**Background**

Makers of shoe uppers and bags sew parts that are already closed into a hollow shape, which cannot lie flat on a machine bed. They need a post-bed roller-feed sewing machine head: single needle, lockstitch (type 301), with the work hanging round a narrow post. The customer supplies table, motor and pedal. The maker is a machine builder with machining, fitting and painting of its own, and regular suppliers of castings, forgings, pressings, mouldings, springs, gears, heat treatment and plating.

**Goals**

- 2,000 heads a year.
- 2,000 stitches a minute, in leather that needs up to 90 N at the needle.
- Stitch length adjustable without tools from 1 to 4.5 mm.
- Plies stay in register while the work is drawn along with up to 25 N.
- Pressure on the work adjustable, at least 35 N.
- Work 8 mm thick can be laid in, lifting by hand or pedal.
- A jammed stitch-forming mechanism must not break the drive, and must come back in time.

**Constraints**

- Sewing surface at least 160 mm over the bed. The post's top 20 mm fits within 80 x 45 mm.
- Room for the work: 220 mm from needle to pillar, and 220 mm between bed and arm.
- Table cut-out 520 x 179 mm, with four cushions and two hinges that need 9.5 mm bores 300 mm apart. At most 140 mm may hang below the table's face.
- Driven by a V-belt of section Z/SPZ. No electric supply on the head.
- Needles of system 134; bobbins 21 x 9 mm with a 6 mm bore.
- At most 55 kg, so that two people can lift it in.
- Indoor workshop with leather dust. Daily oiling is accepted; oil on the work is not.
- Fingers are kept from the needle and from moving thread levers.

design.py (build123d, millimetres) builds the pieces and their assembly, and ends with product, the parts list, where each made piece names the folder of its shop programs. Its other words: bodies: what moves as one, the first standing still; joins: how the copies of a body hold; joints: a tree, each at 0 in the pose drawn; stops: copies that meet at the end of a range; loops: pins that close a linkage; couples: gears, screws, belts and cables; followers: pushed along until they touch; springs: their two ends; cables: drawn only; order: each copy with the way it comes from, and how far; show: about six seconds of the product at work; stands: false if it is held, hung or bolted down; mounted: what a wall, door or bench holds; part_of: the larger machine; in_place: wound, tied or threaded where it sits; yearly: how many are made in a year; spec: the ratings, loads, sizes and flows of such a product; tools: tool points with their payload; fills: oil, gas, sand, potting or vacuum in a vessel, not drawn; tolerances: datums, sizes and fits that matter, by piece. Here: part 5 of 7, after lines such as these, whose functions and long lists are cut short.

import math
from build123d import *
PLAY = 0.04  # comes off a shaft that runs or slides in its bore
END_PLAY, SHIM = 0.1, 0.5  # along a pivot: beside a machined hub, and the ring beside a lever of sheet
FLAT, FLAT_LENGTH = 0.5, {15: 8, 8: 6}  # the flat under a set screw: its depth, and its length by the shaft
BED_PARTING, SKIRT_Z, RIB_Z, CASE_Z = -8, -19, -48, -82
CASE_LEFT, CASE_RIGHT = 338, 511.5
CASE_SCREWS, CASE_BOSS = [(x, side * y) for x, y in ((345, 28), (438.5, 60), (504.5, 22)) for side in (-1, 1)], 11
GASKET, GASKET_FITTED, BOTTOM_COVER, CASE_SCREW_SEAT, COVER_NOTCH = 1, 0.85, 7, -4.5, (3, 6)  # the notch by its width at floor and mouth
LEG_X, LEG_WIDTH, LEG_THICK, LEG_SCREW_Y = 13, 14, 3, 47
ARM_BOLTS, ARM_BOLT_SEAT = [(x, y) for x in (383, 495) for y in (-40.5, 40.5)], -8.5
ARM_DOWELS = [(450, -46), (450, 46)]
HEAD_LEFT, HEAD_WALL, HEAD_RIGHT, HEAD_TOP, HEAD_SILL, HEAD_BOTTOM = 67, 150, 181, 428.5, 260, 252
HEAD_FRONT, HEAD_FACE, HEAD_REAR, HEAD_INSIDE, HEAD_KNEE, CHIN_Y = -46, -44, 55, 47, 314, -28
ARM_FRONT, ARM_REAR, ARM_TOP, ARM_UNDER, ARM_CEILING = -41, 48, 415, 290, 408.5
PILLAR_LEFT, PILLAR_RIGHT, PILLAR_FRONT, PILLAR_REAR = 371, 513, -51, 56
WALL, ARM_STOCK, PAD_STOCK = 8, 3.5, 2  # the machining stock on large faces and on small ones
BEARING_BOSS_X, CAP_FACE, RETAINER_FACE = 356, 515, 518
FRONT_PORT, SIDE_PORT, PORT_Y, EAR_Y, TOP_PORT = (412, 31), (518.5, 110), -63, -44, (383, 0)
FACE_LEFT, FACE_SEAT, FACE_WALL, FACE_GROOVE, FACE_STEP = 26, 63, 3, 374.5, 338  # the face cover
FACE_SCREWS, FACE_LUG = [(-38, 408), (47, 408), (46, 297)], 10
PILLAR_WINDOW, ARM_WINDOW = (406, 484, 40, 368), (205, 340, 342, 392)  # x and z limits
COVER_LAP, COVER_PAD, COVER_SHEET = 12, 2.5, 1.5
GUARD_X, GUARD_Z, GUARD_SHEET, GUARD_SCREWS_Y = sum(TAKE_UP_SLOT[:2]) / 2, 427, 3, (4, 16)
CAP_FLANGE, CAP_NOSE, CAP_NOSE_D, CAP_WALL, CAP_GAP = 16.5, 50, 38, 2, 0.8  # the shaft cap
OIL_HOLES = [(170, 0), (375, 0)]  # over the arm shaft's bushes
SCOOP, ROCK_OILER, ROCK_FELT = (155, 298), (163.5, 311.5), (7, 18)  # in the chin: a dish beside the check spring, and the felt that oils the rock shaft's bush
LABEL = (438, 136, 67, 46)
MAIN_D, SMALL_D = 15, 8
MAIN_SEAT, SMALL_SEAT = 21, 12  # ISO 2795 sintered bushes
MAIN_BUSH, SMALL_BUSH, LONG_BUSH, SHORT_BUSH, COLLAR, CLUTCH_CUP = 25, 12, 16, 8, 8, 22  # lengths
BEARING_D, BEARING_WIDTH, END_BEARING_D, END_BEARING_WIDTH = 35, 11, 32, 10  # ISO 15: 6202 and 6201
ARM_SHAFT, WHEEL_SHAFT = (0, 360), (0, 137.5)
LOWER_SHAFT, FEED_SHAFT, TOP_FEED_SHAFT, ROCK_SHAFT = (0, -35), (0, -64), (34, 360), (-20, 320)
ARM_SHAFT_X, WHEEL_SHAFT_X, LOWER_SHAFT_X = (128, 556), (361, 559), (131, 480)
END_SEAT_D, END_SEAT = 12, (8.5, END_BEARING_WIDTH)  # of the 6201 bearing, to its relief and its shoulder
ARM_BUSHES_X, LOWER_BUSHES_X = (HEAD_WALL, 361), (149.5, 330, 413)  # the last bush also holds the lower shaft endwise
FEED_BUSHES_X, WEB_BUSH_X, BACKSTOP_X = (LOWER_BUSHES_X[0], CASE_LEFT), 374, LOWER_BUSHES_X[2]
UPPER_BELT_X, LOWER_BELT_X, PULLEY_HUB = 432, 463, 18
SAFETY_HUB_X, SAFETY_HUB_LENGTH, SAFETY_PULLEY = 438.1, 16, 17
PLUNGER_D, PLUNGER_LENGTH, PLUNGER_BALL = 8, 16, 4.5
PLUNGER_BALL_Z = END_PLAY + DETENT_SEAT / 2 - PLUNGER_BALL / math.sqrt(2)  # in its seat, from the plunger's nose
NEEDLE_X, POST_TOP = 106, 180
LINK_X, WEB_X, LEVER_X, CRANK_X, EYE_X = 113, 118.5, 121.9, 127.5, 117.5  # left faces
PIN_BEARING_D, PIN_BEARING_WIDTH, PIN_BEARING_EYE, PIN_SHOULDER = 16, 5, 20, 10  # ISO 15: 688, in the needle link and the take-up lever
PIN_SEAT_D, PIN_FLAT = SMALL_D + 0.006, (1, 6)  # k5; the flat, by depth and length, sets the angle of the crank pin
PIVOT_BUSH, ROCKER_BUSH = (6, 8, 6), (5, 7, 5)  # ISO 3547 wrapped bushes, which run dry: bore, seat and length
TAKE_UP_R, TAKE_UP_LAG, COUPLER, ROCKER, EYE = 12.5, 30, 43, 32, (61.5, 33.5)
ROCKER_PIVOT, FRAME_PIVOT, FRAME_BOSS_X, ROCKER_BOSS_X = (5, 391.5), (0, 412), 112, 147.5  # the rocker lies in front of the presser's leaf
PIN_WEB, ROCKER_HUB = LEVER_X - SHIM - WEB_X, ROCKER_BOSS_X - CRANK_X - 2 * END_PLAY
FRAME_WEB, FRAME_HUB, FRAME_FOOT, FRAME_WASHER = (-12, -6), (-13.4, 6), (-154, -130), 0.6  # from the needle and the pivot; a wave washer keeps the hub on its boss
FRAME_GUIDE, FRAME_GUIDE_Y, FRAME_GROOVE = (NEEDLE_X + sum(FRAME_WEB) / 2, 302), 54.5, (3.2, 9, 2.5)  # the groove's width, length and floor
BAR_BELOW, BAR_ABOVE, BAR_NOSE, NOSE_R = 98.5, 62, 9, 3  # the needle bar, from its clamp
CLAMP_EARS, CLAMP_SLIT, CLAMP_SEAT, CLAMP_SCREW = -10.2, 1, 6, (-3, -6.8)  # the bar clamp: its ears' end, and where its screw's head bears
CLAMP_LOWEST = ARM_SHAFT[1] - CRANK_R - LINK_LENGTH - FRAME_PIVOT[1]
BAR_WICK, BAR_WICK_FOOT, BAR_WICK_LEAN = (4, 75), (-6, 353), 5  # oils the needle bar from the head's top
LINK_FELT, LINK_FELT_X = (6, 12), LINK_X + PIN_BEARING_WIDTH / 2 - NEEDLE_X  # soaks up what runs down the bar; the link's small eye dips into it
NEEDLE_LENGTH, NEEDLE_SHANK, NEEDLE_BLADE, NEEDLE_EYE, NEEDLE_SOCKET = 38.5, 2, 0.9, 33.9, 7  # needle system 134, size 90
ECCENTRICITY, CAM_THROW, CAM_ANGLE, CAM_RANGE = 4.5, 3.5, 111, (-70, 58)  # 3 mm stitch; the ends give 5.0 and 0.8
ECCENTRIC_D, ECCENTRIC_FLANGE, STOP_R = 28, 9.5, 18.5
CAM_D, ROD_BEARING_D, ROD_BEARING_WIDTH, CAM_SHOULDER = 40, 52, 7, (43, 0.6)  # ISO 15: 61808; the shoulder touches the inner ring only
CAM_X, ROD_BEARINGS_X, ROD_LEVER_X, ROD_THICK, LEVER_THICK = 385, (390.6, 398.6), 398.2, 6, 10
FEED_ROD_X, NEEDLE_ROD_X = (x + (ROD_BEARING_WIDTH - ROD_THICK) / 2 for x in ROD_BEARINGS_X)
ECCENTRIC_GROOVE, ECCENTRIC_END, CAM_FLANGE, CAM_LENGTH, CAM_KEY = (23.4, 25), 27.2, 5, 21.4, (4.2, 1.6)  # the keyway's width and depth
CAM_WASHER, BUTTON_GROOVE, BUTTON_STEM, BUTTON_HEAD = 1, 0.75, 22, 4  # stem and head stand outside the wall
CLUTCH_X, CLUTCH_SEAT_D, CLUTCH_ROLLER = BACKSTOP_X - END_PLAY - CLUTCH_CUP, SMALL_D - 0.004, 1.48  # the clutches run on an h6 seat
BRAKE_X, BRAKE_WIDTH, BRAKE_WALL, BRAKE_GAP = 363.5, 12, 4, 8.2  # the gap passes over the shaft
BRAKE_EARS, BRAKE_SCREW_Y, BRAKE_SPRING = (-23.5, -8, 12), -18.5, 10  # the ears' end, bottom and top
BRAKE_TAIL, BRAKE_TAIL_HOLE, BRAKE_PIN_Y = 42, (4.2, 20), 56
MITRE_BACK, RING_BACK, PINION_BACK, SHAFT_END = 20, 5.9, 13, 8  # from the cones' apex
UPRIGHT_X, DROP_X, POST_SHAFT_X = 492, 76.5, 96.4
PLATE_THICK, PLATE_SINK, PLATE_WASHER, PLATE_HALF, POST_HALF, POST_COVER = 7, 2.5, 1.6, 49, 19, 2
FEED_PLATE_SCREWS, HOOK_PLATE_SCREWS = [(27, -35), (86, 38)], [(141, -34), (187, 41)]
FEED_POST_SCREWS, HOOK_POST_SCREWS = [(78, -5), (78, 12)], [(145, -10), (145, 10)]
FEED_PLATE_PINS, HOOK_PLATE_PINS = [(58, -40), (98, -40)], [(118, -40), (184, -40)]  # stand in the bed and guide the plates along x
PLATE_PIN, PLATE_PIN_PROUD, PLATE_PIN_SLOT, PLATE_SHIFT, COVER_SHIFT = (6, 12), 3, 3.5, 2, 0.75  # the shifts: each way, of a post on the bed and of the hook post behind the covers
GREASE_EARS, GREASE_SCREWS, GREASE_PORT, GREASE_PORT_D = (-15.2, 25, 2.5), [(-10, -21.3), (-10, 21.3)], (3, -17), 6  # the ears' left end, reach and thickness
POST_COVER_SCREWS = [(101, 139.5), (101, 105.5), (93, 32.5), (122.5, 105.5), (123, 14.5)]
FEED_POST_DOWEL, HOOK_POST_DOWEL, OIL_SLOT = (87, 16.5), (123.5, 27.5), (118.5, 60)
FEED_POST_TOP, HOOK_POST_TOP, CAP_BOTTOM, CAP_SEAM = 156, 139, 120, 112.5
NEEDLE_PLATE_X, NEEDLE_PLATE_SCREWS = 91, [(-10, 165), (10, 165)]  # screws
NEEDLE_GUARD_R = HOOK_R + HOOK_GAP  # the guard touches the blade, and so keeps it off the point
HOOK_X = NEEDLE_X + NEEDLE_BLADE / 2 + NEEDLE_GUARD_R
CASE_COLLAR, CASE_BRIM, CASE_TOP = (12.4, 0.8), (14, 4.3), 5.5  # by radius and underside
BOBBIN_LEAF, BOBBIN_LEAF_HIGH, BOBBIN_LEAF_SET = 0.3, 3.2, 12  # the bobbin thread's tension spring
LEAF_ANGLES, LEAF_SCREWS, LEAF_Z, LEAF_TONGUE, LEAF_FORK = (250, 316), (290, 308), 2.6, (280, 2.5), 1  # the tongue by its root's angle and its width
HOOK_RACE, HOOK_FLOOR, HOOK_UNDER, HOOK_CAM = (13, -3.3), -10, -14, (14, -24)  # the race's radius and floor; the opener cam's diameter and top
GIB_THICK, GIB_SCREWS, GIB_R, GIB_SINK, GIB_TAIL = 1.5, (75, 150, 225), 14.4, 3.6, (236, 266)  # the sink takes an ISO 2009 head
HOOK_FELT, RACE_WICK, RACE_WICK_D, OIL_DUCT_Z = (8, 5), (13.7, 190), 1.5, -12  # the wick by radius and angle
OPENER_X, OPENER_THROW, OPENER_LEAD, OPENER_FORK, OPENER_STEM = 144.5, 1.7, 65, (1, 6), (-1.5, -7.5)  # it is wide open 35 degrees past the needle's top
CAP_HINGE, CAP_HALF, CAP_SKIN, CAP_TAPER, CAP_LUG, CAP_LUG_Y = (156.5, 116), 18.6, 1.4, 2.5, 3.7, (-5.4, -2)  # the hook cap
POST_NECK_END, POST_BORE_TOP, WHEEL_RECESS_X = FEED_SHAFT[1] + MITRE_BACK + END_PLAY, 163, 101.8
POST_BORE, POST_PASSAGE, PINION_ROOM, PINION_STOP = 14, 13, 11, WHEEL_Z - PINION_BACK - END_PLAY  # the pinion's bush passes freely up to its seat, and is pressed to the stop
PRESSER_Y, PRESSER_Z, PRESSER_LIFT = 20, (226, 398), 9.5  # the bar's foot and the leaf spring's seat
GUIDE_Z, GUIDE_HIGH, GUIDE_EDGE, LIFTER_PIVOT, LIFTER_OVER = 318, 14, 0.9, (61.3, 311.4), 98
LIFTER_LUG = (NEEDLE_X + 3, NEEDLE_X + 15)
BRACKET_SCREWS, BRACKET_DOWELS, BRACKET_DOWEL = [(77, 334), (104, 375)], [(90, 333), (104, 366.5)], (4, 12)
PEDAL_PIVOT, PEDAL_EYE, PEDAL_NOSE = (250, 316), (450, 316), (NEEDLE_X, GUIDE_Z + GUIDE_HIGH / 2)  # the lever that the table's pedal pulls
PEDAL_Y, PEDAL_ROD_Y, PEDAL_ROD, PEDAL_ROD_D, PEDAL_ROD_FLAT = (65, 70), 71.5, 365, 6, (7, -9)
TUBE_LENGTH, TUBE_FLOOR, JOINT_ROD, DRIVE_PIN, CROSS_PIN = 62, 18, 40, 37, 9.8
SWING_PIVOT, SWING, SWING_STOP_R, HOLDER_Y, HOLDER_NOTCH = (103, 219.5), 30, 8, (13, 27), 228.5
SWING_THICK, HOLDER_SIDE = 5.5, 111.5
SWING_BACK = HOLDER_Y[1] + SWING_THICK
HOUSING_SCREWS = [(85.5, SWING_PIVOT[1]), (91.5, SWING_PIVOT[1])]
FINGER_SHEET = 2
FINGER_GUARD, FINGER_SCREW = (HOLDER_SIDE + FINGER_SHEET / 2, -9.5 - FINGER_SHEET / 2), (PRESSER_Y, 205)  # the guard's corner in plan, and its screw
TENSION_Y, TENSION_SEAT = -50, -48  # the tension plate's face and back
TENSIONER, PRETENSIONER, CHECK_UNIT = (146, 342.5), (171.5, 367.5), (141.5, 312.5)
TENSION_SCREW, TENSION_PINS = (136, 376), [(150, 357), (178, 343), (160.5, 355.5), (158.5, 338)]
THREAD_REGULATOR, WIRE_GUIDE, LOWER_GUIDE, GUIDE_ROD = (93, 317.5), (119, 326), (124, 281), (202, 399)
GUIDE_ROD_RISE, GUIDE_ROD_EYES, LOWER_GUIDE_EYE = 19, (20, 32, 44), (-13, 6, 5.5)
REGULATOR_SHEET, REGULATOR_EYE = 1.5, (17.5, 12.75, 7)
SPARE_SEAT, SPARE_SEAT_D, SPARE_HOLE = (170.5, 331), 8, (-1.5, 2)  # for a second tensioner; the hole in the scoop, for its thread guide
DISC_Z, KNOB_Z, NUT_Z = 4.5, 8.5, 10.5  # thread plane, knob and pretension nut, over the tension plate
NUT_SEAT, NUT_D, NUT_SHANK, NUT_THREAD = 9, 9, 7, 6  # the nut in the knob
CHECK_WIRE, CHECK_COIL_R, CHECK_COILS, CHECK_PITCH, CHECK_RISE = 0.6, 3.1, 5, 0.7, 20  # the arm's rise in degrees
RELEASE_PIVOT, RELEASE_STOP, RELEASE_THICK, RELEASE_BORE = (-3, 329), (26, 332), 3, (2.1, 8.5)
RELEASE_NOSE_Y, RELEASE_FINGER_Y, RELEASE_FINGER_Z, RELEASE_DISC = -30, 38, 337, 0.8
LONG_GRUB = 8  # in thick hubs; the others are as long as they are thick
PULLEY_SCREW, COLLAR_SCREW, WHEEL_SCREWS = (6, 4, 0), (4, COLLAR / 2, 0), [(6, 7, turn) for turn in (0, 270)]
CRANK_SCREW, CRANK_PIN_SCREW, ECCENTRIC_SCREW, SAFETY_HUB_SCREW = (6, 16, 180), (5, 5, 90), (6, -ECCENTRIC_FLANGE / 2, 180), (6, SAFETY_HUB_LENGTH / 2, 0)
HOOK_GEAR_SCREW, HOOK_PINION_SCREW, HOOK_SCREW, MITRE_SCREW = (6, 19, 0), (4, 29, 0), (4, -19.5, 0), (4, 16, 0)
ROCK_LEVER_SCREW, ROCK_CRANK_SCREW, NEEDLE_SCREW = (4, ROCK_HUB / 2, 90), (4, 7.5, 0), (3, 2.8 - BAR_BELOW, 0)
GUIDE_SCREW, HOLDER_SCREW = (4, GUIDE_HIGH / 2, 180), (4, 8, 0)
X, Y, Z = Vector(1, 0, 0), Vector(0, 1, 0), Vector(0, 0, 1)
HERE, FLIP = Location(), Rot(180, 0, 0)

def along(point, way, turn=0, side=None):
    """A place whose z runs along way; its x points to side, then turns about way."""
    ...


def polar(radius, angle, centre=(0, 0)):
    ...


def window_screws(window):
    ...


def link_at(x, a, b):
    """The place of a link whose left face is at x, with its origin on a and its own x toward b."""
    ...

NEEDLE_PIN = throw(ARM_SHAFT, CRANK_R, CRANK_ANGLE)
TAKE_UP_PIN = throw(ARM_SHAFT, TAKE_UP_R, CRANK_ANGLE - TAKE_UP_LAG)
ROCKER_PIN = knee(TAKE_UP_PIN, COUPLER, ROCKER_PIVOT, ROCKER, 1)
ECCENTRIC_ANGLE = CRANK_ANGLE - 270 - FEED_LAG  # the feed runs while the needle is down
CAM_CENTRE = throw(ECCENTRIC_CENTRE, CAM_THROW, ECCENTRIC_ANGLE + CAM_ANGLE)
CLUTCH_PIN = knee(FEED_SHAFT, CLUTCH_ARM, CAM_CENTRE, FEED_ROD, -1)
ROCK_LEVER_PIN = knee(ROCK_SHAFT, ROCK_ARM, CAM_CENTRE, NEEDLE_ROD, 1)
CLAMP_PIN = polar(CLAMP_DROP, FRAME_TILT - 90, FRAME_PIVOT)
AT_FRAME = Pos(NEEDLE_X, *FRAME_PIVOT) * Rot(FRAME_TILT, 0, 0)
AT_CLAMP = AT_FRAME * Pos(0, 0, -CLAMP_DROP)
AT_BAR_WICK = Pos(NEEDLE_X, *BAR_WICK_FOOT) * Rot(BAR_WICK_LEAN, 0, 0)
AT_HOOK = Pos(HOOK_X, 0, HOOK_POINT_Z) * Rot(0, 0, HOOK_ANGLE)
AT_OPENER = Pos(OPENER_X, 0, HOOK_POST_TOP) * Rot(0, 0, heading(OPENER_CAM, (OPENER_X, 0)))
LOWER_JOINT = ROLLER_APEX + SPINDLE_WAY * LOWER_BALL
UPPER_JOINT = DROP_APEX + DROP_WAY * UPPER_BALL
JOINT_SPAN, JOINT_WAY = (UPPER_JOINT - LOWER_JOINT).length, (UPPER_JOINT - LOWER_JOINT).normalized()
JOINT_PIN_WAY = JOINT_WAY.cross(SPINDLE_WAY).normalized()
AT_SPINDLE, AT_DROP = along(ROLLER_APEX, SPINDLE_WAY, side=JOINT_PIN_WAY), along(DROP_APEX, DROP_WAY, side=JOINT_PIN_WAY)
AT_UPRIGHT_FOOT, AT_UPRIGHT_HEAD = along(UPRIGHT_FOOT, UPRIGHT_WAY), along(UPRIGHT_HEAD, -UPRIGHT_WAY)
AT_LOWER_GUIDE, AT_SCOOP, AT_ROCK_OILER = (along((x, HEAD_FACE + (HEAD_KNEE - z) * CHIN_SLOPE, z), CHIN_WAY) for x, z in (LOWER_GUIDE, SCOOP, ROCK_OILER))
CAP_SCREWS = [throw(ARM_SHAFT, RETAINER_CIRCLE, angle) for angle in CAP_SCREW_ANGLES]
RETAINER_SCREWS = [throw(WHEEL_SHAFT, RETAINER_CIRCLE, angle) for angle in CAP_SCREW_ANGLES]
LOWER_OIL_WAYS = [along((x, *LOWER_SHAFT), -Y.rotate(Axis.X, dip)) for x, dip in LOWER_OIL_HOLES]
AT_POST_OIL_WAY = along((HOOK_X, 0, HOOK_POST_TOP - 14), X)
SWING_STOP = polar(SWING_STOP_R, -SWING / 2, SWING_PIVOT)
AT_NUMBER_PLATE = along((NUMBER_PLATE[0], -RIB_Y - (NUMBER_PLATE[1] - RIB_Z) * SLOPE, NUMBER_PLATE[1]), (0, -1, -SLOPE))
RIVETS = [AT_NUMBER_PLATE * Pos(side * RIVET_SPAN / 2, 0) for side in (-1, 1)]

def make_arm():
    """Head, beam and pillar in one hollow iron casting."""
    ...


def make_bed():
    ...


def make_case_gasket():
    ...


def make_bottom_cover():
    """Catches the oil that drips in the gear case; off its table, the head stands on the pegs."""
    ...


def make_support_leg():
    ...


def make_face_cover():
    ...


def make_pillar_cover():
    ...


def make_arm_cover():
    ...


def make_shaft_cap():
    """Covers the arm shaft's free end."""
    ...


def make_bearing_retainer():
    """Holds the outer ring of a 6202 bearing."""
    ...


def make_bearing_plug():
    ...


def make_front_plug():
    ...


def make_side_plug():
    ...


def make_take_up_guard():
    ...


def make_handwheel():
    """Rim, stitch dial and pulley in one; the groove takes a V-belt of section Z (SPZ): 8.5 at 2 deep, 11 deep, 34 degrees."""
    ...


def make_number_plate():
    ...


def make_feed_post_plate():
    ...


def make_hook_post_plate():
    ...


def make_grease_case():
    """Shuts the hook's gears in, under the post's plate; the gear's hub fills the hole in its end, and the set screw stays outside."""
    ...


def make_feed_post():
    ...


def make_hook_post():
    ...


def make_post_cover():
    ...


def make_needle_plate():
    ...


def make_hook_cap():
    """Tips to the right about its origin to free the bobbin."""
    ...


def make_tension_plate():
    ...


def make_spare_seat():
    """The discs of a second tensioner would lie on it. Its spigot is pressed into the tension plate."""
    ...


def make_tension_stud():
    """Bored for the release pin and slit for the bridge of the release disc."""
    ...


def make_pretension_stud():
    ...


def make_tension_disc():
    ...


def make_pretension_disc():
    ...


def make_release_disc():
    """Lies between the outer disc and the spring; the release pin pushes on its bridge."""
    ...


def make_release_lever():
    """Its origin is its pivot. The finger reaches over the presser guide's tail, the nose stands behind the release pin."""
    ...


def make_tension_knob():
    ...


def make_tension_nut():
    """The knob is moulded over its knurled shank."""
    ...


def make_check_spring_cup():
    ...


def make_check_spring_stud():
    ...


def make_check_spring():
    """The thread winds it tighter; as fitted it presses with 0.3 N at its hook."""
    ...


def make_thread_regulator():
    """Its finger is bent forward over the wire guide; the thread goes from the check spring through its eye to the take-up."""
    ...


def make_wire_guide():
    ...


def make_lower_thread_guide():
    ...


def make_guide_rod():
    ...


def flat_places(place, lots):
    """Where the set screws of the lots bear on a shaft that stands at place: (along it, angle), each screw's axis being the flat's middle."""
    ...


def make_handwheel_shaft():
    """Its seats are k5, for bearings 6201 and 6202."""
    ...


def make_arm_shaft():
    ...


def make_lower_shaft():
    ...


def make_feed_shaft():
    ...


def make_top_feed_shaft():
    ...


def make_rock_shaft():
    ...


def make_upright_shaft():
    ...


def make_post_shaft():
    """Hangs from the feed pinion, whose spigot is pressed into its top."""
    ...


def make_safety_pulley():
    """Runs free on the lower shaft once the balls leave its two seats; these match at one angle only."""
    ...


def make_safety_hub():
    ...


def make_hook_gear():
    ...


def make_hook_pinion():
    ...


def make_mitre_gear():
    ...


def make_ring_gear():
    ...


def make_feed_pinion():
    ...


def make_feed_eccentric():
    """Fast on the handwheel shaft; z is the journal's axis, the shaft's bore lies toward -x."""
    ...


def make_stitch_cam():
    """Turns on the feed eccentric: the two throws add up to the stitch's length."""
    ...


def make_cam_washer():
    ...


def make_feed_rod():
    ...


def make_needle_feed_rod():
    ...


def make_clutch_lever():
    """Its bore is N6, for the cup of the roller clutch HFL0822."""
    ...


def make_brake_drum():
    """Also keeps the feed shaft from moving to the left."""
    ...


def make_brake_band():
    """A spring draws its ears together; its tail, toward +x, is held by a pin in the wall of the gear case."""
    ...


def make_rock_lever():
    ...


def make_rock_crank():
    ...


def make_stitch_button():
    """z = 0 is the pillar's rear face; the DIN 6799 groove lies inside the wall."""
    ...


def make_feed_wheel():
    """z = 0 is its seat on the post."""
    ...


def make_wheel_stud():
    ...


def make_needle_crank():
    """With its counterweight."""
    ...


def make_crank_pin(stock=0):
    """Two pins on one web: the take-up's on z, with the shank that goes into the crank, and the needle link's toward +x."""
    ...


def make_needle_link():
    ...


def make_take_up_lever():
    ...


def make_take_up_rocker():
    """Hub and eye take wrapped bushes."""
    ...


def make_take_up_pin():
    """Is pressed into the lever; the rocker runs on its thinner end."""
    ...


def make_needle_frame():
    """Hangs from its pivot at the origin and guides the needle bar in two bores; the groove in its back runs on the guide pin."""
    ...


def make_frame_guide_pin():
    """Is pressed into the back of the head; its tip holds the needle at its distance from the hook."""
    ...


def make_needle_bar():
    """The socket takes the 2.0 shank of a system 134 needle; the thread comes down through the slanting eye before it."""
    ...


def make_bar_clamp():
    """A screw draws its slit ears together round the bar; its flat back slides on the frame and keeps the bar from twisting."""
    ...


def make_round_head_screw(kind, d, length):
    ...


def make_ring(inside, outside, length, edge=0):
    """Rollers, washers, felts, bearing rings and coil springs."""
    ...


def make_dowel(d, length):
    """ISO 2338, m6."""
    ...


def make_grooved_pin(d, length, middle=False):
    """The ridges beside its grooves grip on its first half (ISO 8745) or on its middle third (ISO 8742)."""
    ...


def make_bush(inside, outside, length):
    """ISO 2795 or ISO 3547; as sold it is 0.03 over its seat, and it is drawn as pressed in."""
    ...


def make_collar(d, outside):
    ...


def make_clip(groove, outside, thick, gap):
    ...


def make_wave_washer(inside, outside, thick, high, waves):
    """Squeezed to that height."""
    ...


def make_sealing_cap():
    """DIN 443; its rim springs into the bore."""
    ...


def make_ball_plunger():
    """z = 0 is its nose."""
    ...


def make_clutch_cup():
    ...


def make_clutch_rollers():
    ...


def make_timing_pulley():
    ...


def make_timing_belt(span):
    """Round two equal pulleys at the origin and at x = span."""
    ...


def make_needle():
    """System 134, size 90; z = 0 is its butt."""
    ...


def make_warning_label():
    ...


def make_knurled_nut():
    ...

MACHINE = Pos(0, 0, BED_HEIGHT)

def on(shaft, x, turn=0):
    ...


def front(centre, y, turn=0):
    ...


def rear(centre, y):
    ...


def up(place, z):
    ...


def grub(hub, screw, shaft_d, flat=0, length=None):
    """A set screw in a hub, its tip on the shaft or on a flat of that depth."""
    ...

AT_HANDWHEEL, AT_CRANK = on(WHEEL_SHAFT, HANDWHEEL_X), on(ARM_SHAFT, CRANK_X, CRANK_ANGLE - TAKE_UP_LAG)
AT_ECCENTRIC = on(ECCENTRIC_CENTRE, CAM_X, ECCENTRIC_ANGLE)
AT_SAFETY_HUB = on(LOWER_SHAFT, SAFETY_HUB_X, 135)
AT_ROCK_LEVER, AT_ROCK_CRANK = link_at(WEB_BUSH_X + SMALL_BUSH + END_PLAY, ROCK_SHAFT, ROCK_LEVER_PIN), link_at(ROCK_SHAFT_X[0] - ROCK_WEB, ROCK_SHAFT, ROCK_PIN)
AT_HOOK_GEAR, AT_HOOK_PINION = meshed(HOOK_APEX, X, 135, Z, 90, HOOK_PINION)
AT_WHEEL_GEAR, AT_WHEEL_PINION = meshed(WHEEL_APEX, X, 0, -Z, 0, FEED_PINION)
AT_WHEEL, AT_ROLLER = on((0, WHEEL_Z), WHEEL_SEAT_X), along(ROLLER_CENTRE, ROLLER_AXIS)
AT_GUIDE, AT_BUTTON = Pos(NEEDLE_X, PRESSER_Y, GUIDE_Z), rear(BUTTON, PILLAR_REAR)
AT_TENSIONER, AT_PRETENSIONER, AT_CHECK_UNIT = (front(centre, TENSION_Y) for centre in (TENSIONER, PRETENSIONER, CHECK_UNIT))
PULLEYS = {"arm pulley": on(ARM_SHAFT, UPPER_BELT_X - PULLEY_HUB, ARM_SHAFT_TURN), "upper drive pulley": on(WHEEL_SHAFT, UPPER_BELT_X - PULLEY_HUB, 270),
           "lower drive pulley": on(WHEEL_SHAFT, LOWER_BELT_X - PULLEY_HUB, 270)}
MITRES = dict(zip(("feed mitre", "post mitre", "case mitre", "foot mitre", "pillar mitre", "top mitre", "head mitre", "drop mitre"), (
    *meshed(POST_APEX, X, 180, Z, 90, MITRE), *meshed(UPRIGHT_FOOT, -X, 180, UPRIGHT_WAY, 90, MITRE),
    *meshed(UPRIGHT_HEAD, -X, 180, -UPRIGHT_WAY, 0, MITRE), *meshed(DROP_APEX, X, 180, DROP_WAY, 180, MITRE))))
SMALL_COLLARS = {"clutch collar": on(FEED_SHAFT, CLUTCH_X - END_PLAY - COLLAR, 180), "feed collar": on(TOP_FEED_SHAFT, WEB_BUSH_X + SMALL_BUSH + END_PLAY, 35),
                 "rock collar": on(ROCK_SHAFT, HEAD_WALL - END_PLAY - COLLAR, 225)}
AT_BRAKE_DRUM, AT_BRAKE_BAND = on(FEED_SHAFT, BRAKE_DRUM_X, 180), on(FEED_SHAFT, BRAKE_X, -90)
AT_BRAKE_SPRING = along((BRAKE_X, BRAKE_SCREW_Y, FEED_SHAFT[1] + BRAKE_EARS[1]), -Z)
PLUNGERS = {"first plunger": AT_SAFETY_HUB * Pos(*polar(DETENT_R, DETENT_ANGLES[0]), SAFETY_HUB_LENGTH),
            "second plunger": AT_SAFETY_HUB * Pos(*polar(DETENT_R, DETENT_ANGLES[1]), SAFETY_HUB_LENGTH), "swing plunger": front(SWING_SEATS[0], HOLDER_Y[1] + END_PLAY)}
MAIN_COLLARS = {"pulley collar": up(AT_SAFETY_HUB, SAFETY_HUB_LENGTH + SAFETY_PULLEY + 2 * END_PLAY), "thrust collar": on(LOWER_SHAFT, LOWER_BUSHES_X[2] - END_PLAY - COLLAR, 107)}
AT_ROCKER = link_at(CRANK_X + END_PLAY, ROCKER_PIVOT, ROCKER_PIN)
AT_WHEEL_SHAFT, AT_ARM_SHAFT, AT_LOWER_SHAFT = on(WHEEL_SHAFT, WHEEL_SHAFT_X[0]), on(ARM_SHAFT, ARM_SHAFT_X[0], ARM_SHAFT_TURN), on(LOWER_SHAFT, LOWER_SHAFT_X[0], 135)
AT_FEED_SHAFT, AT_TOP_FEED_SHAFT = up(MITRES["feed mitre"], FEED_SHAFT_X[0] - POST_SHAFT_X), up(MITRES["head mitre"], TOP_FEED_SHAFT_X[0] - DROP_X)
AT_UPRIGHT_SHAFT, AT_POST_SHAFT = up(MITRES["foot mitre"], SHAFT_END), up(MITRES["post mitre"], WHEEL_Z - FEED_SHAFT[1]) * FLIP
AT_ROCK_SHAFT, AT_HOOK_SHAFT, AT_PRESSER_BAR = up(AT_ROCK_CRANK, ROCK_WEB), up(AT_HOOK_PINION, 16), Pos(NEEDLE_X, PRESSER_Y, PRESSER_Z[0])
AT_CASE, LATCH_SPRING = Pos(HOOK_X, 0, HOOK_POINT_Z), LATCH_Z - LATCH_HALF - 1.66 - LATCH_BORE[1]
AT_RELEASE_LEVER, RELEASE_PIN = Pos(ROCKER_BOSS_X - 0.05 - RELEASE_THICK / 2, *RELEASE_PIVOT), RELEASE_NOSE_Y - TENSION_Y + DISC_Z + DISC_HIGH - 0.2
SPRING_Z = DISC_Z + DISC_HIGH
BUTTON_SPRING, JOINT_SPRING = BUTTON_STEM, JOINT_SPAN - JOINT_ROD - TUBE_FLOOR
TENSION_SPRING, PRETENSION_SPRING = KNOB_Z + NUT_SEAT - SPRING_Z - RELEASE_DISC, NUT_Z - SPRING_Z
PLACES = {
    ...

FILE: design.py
    "Pivot bush": {"feed rod bush": [on(CLUTCH_PIN, FEED_ROD_X)], "needle rod bush": [on(ROCK_LEVER_PIN, NEEDLE_ROD_X)], "rocker hub bushes": [AT_ROCKER, up(AT_ROCKER, ROCKER_HUB) * FLIP]},
    "Roller clutch cup": {"drive cup": [on(FEED_SHAFT, CLUTCH_X)], "backstop cup": [on(FEED_SHAFT, BACKSTOP_X)]},
    "Roller clutch rollers": {"drive rollers": [on(FEED_SHAFT, CLUTCH_X)], "backstop rollers": [on(FEED_SHAFT, BACKSTOP_X)]},
    "Main bush": {"arm bushes": [on(ARM_SHAFT, ARM_BUSHES_X[0]), on(ARM_SHAFT, ARM_BUSHES_X[1] + MAIN_BUSH) * FLIP], "lower bushes": [on(LOWER_SHAFT, x) for x in LOWER_BUSHES_X]},
    "Small bush": {
        "small bed bushes": [on(FEED_SHAFT, x) for x in FEED_BUSHES_X],
        "small arm bushes": [on(ROCK_SHAFT, HEAD_WALL), *(up(on(s, WEB_BUSH_X), SMALL_BUSH) * FLIP for s in (ROCK_SHAFT, TOP_FEED_SHAFT))],
        "bracket bushes": [on(TOP_FEED_SHAFT, DROP_X + MITRE_BACK + END_PLAY), up(AT_DROP, MITRE_BACK + END_PLAY)],
        "pinion bush": [up(AT_WHEEL_PINION, PINION_BACK + END_PLAY)]},
    "Long bush": {"hook bushes": [Pos(HOOK_X, 0, 0), Pos(HOOK_X, 0, HOOK_POST_TOP) * FLIP], "presser bush": [Pos(NEEDLE_X, PRESSER_Y, 260)],
                  "spindle bush": [up(AT_SPINDLE, PINION_BACK + END_PLAY)],
                  "foot bush": [up(AT_UPRIGHT_FOOT, MITRE_BACK + END_PLAY)], "upright bush": [up(AT_UPRIGHT_HEAD, MITRE_BACK + END_PLAY)]},
    "Short bush": {"case bush": [up(on(FEED_SHAFT, CASE_RIGHT), 0) * FLIP], "pillar bush": [on(TOP_FEED_SHAFT, PILLAR_RIGHT) * FLIP]},
    "Small collar": {lot: [place] for lot, place in SMALL_COLLARS.items()},
    "Main collar": {lot: [place] for lot, place in MAIN_COLLARS.items()},
    "Ball plunger": {lot: [place] for lot, place in PLUNGERS.items()},
    "Plunger ball": {f"{lot} ball": [up(place, PLUNGER_BALL_Z)] for lot, place in PLUNGERS.items()},
    "Long set screw": {**{f"{lot} screw": [grub(place, PULLEY_SCREW, MAIN_D, FLAT, LONG_GRUB)] for lot, place in PULLEYS.items()},
                       "handwheel screws": [grub(AT_HANDWHEEL, screw, MAIN_D, FLAT, LONG_GRUB) for screw in WHEEL_SCREWS],
                       "eccentric screw": [grub(on(WHEEL_SHAFT, CAM_X, ECCENTRIC_ANGLE), ECCENTRIC_SCREW, MAIN_D, FLAT, LONG_GRUB)],
                       "safety hub screw": [grub(AT_SAFETY_HUB, SAFETY_HUB_SCREW, MAIN_D, FLAT, LONG_GRUB)]},
    "Set screw M6": {"crank screw": [grub(AT_CRANK, CRANK_SCREW, MAIN_D, FLAT)], "hook gear screw": [grub(AT_HOOK_GEAR, HOOK_GEAR_SCREW, MAIN_D, FLAT)]},
    "Set screw M5": {"crank pin screw": [grub(AT_CRANK * Pos(TAKE_UP_R, 0, 0), CRANK_PIN_SCREW, SMALL_D, PIN_FLAT[0], LONG_GRUB)]},
    "Set screw M4": {**{f"{lot} screw": [grub(place, MITRE_SCREW, SMALL_D, FLAT)] for lot, place in MITRES.items()},
                     **{f"{lot} screw": [grub(place, COLLAR_SCREW, SMALL_D)] for lot, place in SMALL_COLLARS.items()},
                     **{f"{lot} screw": [grub(place, COLLAR_SCREW, MAIN_D)] for lot, place in MAIN_COLLARS.items()},
                     "drum screw": [grub(AT_BRAKE_DRUM, COLLAR_SCREW, SMALL_D, FLAT)],
                     "rock lever screw": [grub(AT_ROCK_LEVER, ROCK_LEVER_SCREW, SMALL_D)],
                     "rock crank screw": [grub(AT_ROCK_CRANK, ROCK_CRANK_SCREW, SMALL_D, FLAT)],
                     "hook screw": [grub(AT_HOOK, HOOK_SCREW, SMALL_D)],
                     "hook pinion screw": [grub(AT_HOOK_PINION, HOOK_PINION_SCREW, SMALL_D, FLAT)],
                     "guide screw": [grub(AT_GUIDE, GUIDE_SCREW, SMALL_D)],
                     "holder screw": [grub(AT_PRESSER_BAR, HOLDER_SCREW, SMALL_D, FLAT)]},
    "Needle screw": {"needle screw": [grub(AT_CLAMP, NEEDLE_SCREW, NEEDLE_SHANK + PLAY)]},
    "Clamp screw": {"clamp screw": [AT_CLAMP * along((*CLAMP_SCREW, 0), -X)]},
    "Duct screw": {"duct screw": [AT_HOOK * Rot(0, 0, RACE_WICK[1]) * along((NEEDLE_GUARD_R - 0.08, 0, OIL_DUCT_Z), X)]},
    "Arm bolt": {"arm bolts": [along((x, y, ARM_BOLT_SEAT), -Z) for x, y in ARM_BOLTS]},
    "Arm dowel": {"arm dowels": [Pos(x, y, -8) for x, y in ARM_DOWELS]},
    "Plate pin": {"plate pins": [Pos(x, y, PLATE_PIN_PROUD - PLATE_PIN[1]) for x, y in FEED_PLATE_PINS + HOOK_PLATE_PINS]},
    "Bracket dowel": {"bracket dowels": [front(centre, HEAD_REAR) for centre in BRACKET_DOWELS]},
    "Plate screw": {"plate screws": [Pos(x, y, PLATE_THICK - PLATE_SINK + PLATE_WASHER) for x, y in FEED_PLATE_SCREWS + HOOK_PLATE_SCREWS]},
    "Plate washer": {"plate washers": [Pos(x, y, PLATE_THICK - PLATE_SINK) for x, y in FEED_PLATE_SCREWS + HOOK_PLATE_SCREWS]},
    "Cap screw M5": {"feed post screws": [along((x, y, 0), -Z) for x, y in FEED_POST_SCREWS], "hook post screws": [along((x, y, 0), -Z) for x, y in HOOK_POST_SCREWS],
                     "bracket screws": [rear(centre, HEAD_REAR) for centre in BRACKET_SCREWS]},
    "Leg screw": {"leg screws": [along((LEG_X, side * LEG_SCREW_Y, SKIRT_Z - LEG_THICK), -Z) for side in (-1, 1)]},
    "Face screw": {"face screws": [along((FACE_SEAT, *centre), -X) for centre in FACE_SCREWS], "cap screws": [on(centre, CAP_FACE + COVER_SHEET + CAP_WALL) for centre in CAP_SCREWS]},
    "Button screw M4": {"case screws": [along((x, y, CASE_Z - GASKET_FITTED + CASE_SCREW_SEAT), -Z) for x, y in CASE_SCREWS],
                        "tension plate screws": [front(TENSION_SCREW, TENSION_Y)],
                        "retainer screws": [on(centre, RETAINER_FACE + COVER_SHEET) for centre in RETAINER_SCREWS],
                        "guide screws": [front(THREAD_REGULATOR, HEAD_FACE - REGULATOR_SHEET), up(AT_LOWER_GUIDE, 1)]},
    "Pan screw M4": {"post cover screws": [place for centre in POST_COVER_SCREWS for place in (front(centre, -POST_HALF - POST_COVER), rear(centre, POST_HALF + POST_COVER))],
                     "rear cover screws": [rear(centre, y + COVER_PAD + COVER_SHEET) for window, y in ((PILLAR_WINDOW, PILLAR_REAR), (ARM_WINDOW, ARM_REAR)) for centre in window_screws(window)],
                     "guard screws": [Pos(GUARD_X, y, GUARD_Z + GUARD_SHEET) for y in GUARD_SCREWS_Y]},
    "Button screw M3": {"needle plate screws": [along((NEEDLE_PLATE_X, *centre), -X) for centre in NEEDLE_PLATE_SCREWS],
                        "grease case screws": [along((HOOK_X + x, y, -GREASE_EARS[2]), -Z) for x, y in GREASE_SCREWS]},
    "Housing screw": {"housing screws": [rear(centre, SWING_BACK) for centre in HOUSING_SCREWS]},
    "Pan screw M3": {"finger guard screw": [on(FINGER_SCREW, HOLDER_SIDE + FINGER_SHEET)]},
    "Gib screw": {"gib screws": [AT_HOOK * Pos(*polar(GIB_R, turn)) for turn in GIB_SCREWS]},
    "Bobbin spring screw": {"bobbin spring screws": [AT_CASE * Rot(0, 0, turn) * along((CASE_COLLAR[0] + BOBBIN_LEAF, 0, LEAF_Z), X) for turn in LEAF_SCREWS]},
    "Frame pivot": {"frame pivot": [on(FRAME_PIVOT, FRAME_BOSS_X) * FLIP]},
    "Rocker pivot": {"rocker pivot": [on(ROCKER_PIVOT, ROCKER_BOSS_X) * FLIP]},
    "Rod pivot": {"clutch pivot": [on(CLUTCH_PIN, ROD_LEVER_X) * FLIP], "rock pivot": [on(ROCK_LEVER_PIN, ROD_LEVER_X - END_PLAY)]},
    "Lever pivot": {"swing pivot": [rear(SWING_PIVOT, HOLDER_Y[1])], "pedal pivot": [rear(PEDAL_PIVOT, PEDAL_Y[0])], "lifter pivot": [on(LIFTER_PIVOT, LIFTER_LUG[0]) * FLIP]},
    "Lever shim": {"pedal shim": [rear(PEDAL_PIVOT, PEDAL_Y[1] + END_PLAY)], "lifter shim": [on(LIFTER_PIVOT, LIFTER_LUG[0]) * FLIP]},
    "Pedal rod pivot": {"pedal rod pivot": [rear(PEDAL_EYE, PEDAL_Y[1])]},
    "Release pivot": {"release pivot": [on(RELEASE_PIVOT, ROCKER_BOSS_X) * FLIP]},
    "Release stop": {"release stop": [on(RELEASE_STOP, HEAD_WALL + WALL) * FLIP]},
    "Oil felt": {"bed felts": [up(place, MAIN_SEAT / 2) for place in LOWER_OIL_WAYS], "post felt": [up(AT_POST_OIL_WAY, SMALL_SEAT / 2)],
                 "fork felt": [AT_OPENER * front((HOOK_X - OPENER_X, sum(OPENER_FORK) / 2), -HOOK_CAM[0] / 2)]},
    "Oil wick": {"wicks": [Pos(x, y, ARM_SHAFT[1] + MAIN_SEAT / 2) for x, y in OIL_HOLES]},
    "Small pivot": {"opener pivot": [Pos(OPENER_X, 0, HOOK_POST_TOP)], "roller pivot": [up(AT_ROLLER, -13)]},
    "Cap pivot": {"cap pivot": [front(CAP_HINGE, CAP_LUG_Y[1])]},
    "Short dowel": {"cam stop": [AT_ECCENTRIC * Pos(STOP_R, 0, -6)], "swing stop": [rear(SWING_STOP, HOLDER_Y[1] - 5)], "thread pins": [front(centre, TENSION_SEAT) for centre in TENSION_PINS]},
    "Cross pin": {"lower pin": [up(along(LOWER_JOINT, JOINT_PIN_WAY), -CROSS_PIN / 2)], "upper pin": [up(along(UPPER_JOINT, JOINT_PIN_WAY), -CROSS_PIN / 2)]},
    "Drive pin": {"drive pin": [up(along(UPPER_JOINT - JOINT_WAY * DRIVE_PIN, JOINT_PIN_WAY), -4)]},
    "Drive rivet": {"rivets": [up(place, 0.5) for place in RIVETS]},
}
LOTS = {}
for _piece, _lots in PLACES.items():
    _numbers = iter(range(1, 100))
    LOTS.update({lot: [(f"{_piece}-{next(_numbers)}", place) for place in places] for lot, places in _lots.items()})
FLATS = {
    "Handwheel shaft": flat_places(AT_WHEEL_SHAFT, "eccentric screw, upper drive pulley screw, lower drive pulley screw, handwheel screws"),
    "Arm shaft": flat_places(AT_ARM_SHAFT, "crank screw, arm pulley screw"),
    "Lower shaft": flat_places(AT_LOWER_SHAFT, "hook gear screw, safety hub screw"),
    "Feed shaft": flat_places(AT_FEED_SHAFT, "feed mitre screw, drum screw, case mitre screw"),
    "Upright shaft": flat_places(AT_UPRIGHT_SHAFT, "foot mitre screw, top mitre screw"),
    "Top feed shaft": flat_places(AT_TOP_FEED_SHAFT, "head mitre screw, pillar mitre screw"),
    "Post shaft": flat_places(AT_POST_SHAFT, "post mitre screw"),
    "Drop spindle": flat_places(AT_DROP, "drop mitre screw"),
    "Rock shaft": flat_places(AT_ROCK_SHAFT, "rock crank screw"),
    "Hook shaft": flat_places(AT_HOOK_SHAFT, "hook pinion screw"),
    "Presser bar": flat_places(AT_PRESSER_BAR, "holder screw"),
}


def placed(piece, shape):
    return [MACHINE * place * shape for places in PLACES[piece].values() for place in places]


if __name__ == "__main__":
    assembly = Compound(children=[
        MACHINE * make_bed(),  # Bed-1
        MACHINE * make_arm(),  # Arm-1
        MACHINE * Pos(0, 0, CASE_Z) * make_case_gasket(),  # Case gasket-1
        MACHINE * Pos(0, 0, CASE_Z - GASKET_FITTED) * make_bottom_cover(),  # Bottom cover-1
        MACHINE * Pos(LEG_X, 0, SKIRT_Z) * make_support_leg(),  # Support leg-1
        MACHINE * make_face_cover(),  # Face cover-1
        MACHINE * Pos(0, PILLAR_REAR + COVER_PAD, 0) * make_pillar_cover(),  # Pillar cover-1
        MACHINE * Pos(0, ARM_REAR + COVER_PAD, 0) * make_arm_cover(),  # Arm cover-1
        MACHINE * on(ARM_SHAFT, CAP_FACE) * make_shaft_cap(),  # Shaft cap-1
        *placed("Bearing plug", make_bearing_plug()),  # Bearing plug
        MACHINE * front(FRONT_PORT, PORT_Y + 1.5) * make_front_plug(),  # Front plug-1
        MACHINE * front((SIDE_PORT[0] - 2, SIDE_PORT[1]), PORT_Y) * make_side_plug(),  # Side plug-1
        MACHINE * Pos(GUARD_X, 0, GUARD_Z) * make_take_up_guard(),  # Take-up guard-1
        MACHINE * AT_HANDWHEEL * make_handwheel(),  # Handwheel-1
        MACHINE * AT_NUMBER_PLATE * make_number_plate(),  # Number plate-1
        MACHINE * front(LABEL, -PILLAR_REAR) * make_warning_label(),  # Warning label-1

        MACHINE * make_feed_post_plate(),  # Feed post plate-1
        MACHINE * make_hook_post_plate(),  # Hook post plate-1
        MACHINE * make_feed_post(),  # Feed post-1
        MACHINE * make_hook_post(),  # Hook post-1
        *placed("Post cover", make_post_cover()),  # Post cover
        MACHINE * Pos(NEEDLE_X, 0, POST_TOP) * make_needle_plate(),  # Needle plate-1
        MACHINE * Pos(CAP_HINGE[0], 0, CAP_HINGE[1]) * make_hook_cap(),  # Hook cap-1
        MACHINE * front(CAP_HINGE, CAP_LUG_Y[0]) * make_ring(4.3, 9, 0.5),  # Cap wave washer-1
        MACHINE * rear(FEED_POST_DOWEL, -POST_HALF - POST_COVER) * make_dowel(8, 10),  # Feed post dowel-1
        MACHINE * rear(HOOK_POST_DOWEL, -POST_HALF - 1) * make_dowel(4, 8),  # Hook post dowel-1

        MACHINE * Pos(0, TENSION_Y, 0) * make_tension_plate(),  # Tension plate-1
        MACHINE * front(SPARE_SEAT, TENSION_Y) * make_spare_seat(),  # Spare seat-1
        MACHINE * AT_TENSIONER * make_tension_stud(),  # Tension stud-1
        *placed("Tension disc", make_tension_disc()),  # Tension disc
        MACHINE * up(AT_TENSIONER, SPRING_Z + RELEASE_DISC) * make_ring(6.6, 8.2, TENSION_SPRING),  # Tension spring-1
        MACHINE * up(AT_TENSIONER, SPRING_Z) * make_release_disc(),  # Release disc-1
        MACHINE * front(TENSIONER, RELEASE_NOSE_Y) * make_ring(0, 2, RELEASE_PIN, 0.4),  # Release pin-1
        MACHINE * AT_RELEASE_LEVER * make_release_lever(),  # Release lever-1
        MACHINE * on(RELEASE_PIVOT, ROCKER_BOSS_X - RELEASE_THICK - END_PLAY) * FLIP * make_ring(4.3, 9, 0.8),  # Release washer-1
        MACHINE * up(AT_TENSIONER, KNOB_Z) * make_tension_knob(),  # Tension knob-1
        MACHINE * up(AT_TENSIONER, KNOB_Z + NUT_SEAT) * make_tension_nut(),  # Tension nut-1
        MACHINE * AT_PRETENSIONER * make_pretension_stud(),  # Pretension stud-1
        *placed("Pretension disc", make_pretension_disc()),  # Pretension disc
        MACHINE * up(AT_PRETENSIONER, SPRING_Z) * make_ring(3.6, 4.4, PRETENSION_SPRING),  # Pretension spring-1
        MACHINE * up(AT_PRETENSIONER, NUT_Z) * make_knurled_nut(),  # Pretension nut-1
        MACHINE * AT_CHECK_UNIT * make_check_spring(),  # Check spring-1
        MACHINE * AT_CHECK_UNIT * Rot(0, 0, -CHECK_RISE) * make_check_spring_cup(),  # Check spring cup-1
        MACHINE * AT_CHECK_UNIT * make_check_spring_stud(),  # Check spring stud-1
        MACHINE * front(THREAD_REGULATOR, HEAD_FACE) * make_thread_regulator(),  # Thread regulator-1
        MACHINE * front(WIRE_GUIDE, HEAD_FACE) * make_wire_guide(),  # Wire guide-1
        MACHINE * AT_LOWER_GUIDE * make_lower_thread_guide(),  # Lower thread guide-1
        MACHINE * front(GUIDE_ROD, ARM_FRONT, GUIDE_ROD_RISE) * make_guide_rod(),  # Guide rod-1

        MACHINE * AT_WHEEL_SHAFT * make_handwheel_shaft(),  # Handwheel shaft-1
        MACHINE * AT_ARM_SHAFT * make_arm_shaft(),  # Arm shaft-1
        MACHINE * AT_LOWER_SHAFT * make_lower_shaft(),  # Lower shaft-1
        *placed("Timing pulley", make_timing_pulley()),  # Timing pulley
        MACHINE * on(WHEEL_SHAFT, UPPER_BELT_X) * make_timing_belt(ARM_SHAFT[1] - WHEEL_SHAFT[1]),  # Upper belt-1
        MACHINE * on(LOWER_SHAFT, LOWER_BELT_X) * make_timing_belt(WHEEL_SHAFT[1] - LOWER_SHAFT[1]),  # Lower belt-1
        MACHINE * AT_SAFETY_HUB * make_safety_hub(),  # Safety hub-1
        MACHINE * up(AT_SAFETY_HUB, SAFETY_HUB_LENGTH + END_PLAY) * make_safety_pulley(),  # Safety pulley-1
        *placed("Ball plunger", make_ball_plunger()),  # Ball plunger
        *placed("Plunger ball", Sphere(PLUNGER_BALL / 2)),  # Plunger ball
        *placed("Main collar", make_collar(MAIN_D, 25)),  # Main collar
        *placed("Main bearing outer ring", make_ring(21.5, BEARING_D, BEARING_WIDTH, 0.3)),  # Main bearing outer ring
        *placed("Main bearing inner ring", make_ring(MAIN_D, 21.4, BEARING_WIDTH)),  # Main bearing inner ring
        MACHINE * on(WHEEL_SHAFT, WHEEL_SHAFT_X[0]) * make_ring(18.5, END_BEARING_D, END_BEARING_WIDTH, 0.3),  # End bearing outer ring-1
        MACHINE * on(WHEEL_SHAFT, WHEEL_SHAFT_X[0]) * make_ring(END_SEAT_D, 18.4, END_BEARING_WIDTH),  # End bearing inner ring-1
        *placed("Main bush", make_bush(MAIN_D, MAIN_SEAT, MAIN_BUSH)),  # Main bush

        *placed("Small bush", make_bush(SMALL_D, SMALL_SEAT, SMALL_BUSH)),  # Small bush
        *placed("Long bush", make_bush(SMALL_D, SMALL_SEAT, LONG_BUSH)),  # Long bush
        *placed("Short bush", make_bush(SMALL_D, SMALL_SEAT, SHORT_BUSH)),  # Short bush
        MACHINE * Pos(POST_SHAFT_X, 0, POST_NECK_END) * make_bush(SMALL_D, POST_BORE, SMALL_BUSH),  # Post bush-1
        *placed("Oil wick", make_ring(0, 4, 35)),  # Oil wick
        *placed("Oil felt", make_ring(0, 3, 4)),  # Oil felt
        MACHINE * up(AT_ROCK_OILER, -0.9) * FLIP * make_ring(0, *ROCK_FELT),  # Rock shaft felt-1
        MACHINE * front(OIL_SLOT, -SMALL_D / 2) * make_ring(0, 10, 12),  # Hook shaft felt-1
        MACHINE * up(AT_UPRIGHT_HEAD, -53.5) * make_sealing_cap(),  # Sealing cap-1
        *placed("Bearing retainer", make_bearing_retainer()),  # Bearing retainer
        *placed("Small collar", make_collar(SMALL_D, 16)),  # Small collar

        MACHINE * AT_ECCENTRIC * make_feed_eccentric(),  # Feed eccentric-1
        MACHINE * AT_ECCENTRIC * Rot(0, 0, CAM_ANGLE) * make_stitch_cam(),  # Stitch cam-1
        MACHINE * up(AT_ECCENTRIC, CAM_LENGTH) * make_cam_washer(),  # Cam washer-1
        MACHINE * up(AT_ECCENTRIC, CAM_LENGTH + CAM_WASHER - 0.2) * make_wave_washer(28.5, 36, 0.6, 1.35, 4),  # Cam wave washer-1
        MACHINE * up(AT_ECCENTRIC, ECCENTRIC_GROOVE[1] - 1.5) * make_clip(26.6, 33, 1.5, 4.2),  # Cam circlip-1
        MACHINE * AT_BUTTON * make_stitch_button(),  # Stitch button-1
        MACHINE * AT_BUTTON * make_ring(7.8, 9, BUTTON_SPRING),  # Button spring-1
        MACHINE * up(AT_BUTTON, -WALL - 0.72) * Rot(0, 0, 180) * make_clip(5, 11, 0.7, 4.1),  # Button clip-1
        MACHINE * link_at(FEED_ROD_X, CAM_CENTRE, CLUTCH_PIN) * make_feed_rod(),  # Feed rod-1
        MACHINE * link_at(NEEDLE_ROD_X, CAM_CENTRE, ROCK_LEVER_PIN) * make_needle_feed_rod(),  # Needle feed rod-1
        *placed("Rod bearing outer ring", make_ring(43.8, ROD_BEARING_D, ROD_BEARING_WIDTH, 0.3)),  # Rod bearing outer ring
        *placed("Rod bearing inner ring", make_ring(CAM_D, 43.7, ROD_BEARING_WIDTH)),  # Rod bearing inner ring
        *placed("Pivot bush", make_bush(*PIVOT_BUSH)),  # Pivot bush
        MACHINE * link_at(ROD_LEVER_X, FEED_SHAFT, CLUTCH_PIN) * make_clutch_lever(),  # Clutch lever-1
        *placed("Roller clutch cup", make_clutch_cup()),  # Roller clutch cup
        *placed("Roller clutch rollers", make_clutch_rollers()),  # Roller clutch rollers
        MACHINE * AT_FEED_SHAFT * make_feed_shaft(),  # Feed shaft-1
        MACHINE * AT_BRAKE_DRUM * make_brake_drum(),  # Brake drum-1
        MACHINE * AT_BRAKE_BAND * make_brake_band(),  # Brake band-1
        MACHINE * AT_BRAKE_SPRING * make_ring(4.7, 6.3, BRAKE_SPRING),  # Brake spring-1
        MACHINE * up(AT_BRAKE_SPRING, BRAKE_SPRING) * make_round_head_screw("button", 4, 30),  # Brake screw-1
        MACHINE * front((BRAKE_X, FEED_SHAFT[1]), BRAKE_PIN_Y) * make_grooved_pin(4, 24),  # Brake pin-1
        MACHINE * AT_UPRIGHT_SHAFT * make_upright_shaft(),  # Upright shaft-1
        MACHINE * AT_TOP_FEED_SHAFT * make_top_feed_shaft(),  # Top feed shaft-1
        MACHINE * AT_POST_SHAFT * make_post_shaft(),  # Post shaft-1
        *placed("Mitre gear", make_mitre_gear()),  # Mitre gear
        *placed("Ring gear", make_ring_gear()),  # Ring gear
        *placed("Feed pinion", make_feed_pinion()),  # Feed pinion
        MACHINE * AT_WHEEL * make_feed_wheel(),  # Feed wheel-1
        MACHINE * AT_WHEEL * make_wheel_stud(),  # Wheel stud-1
        MACHINE * AT_ROCK_SHAFT * make_rock_shaft(),  # Rock shaft-1
        MACHINE * AT_ROCK_LEVER * make_rock_lever(),  # Rock lever-1
        MACHINE * AT_ROCK_CRANK * make_rock_crank(),  # Rock crank-1

        MACHINE * AT_CRANK * make_needle_crank(),  # Needle crank-1
        MACHINE * link_at(WEB_X, TAKE_UP_PIN, NEEDLE_PIN) * make_crank_pin(),  # Crank pin-1
        MACHINE * link_at(LINK_X, NEEDLE_PIN, CLAMP_PIN) * make_needle_link(),  # Needle link-1
        MACHINE * link_at(LEVER_X, TAKE_UP_PIN, ROCKER_PIN) * make_take_up_lever(),  # Take-up lever-1
        *placed("Pin bearing outer ring", make_ring(10.7, PIN_BEARING_D, PIN_BEARING_WIDTH, 0.3)),  # Pin bearing outer ring
        *placed("Pin bearing inner ring", make_ring(SMALL_D, 10.6, PIN_BEARING_WIDTH)),  # Pin bearing inner ring
        MACHINE * AT_ROCKER * make_take_up_rocker(),  # Take-up rocker-1
        MACHINE * AT_ROCKER * Pos(ROCKER, 0) * make_bush(*ROCKER_BUSH),  # Rocker bush-1
        MACHINE * on(ROCKER_PIN, EYE_X) * make_take_up_pin(),  # Take-up pin-1
        MACHINE * AT_FRAME * make_needle_frame(),  # Needle frame-1
        MACHINE * on(FRAME_PIVOT, NEEDLE_X + FRAME_HUB[0]) * FLIP * make_wave_washer(8.2, 14, 0.15, FRAME_WASHER, 3),  # Frame wave washer-1
        MACHINE * front(FRAME_GUIDE, FRAME_GUIDE_Y) * make_frame_guide_pin(),  # Frame guide pin-1
        MACHINE * AT_CLAMP * make_needle_bar(),  # Needle bar-1
        MACHINE * AT_CLAMP * make_bar_clamp(),  # Bar clamp-1
        MACHINE * AT_BAR_WICK * make_ring(0, *BAR_WICK),  # Bar felt-1
        MACHINE * AT_FRAME * Pos(LINK_FELT_X, 0, CLAMP_LOWEST - 5) * FLIP * make_ring(0, *LINK_FELT),  # Link felt-1
        MACHINE * up(AT_CLAMP, NEEDLE_SOCKET - BAR_BELOW) * make_needle(),  # Needle-1

        MACHINE * AT_HOOK_GEAR * make_hook_gear(),  # Hook gear-1
        MACHINE * AT_HOOK_PINION * make_hook_pinion(),  # Hook pinion-1
        MACHINE * Pos(HOOK_X, 0, 0) * make_grease_case(),  # Grease case-1
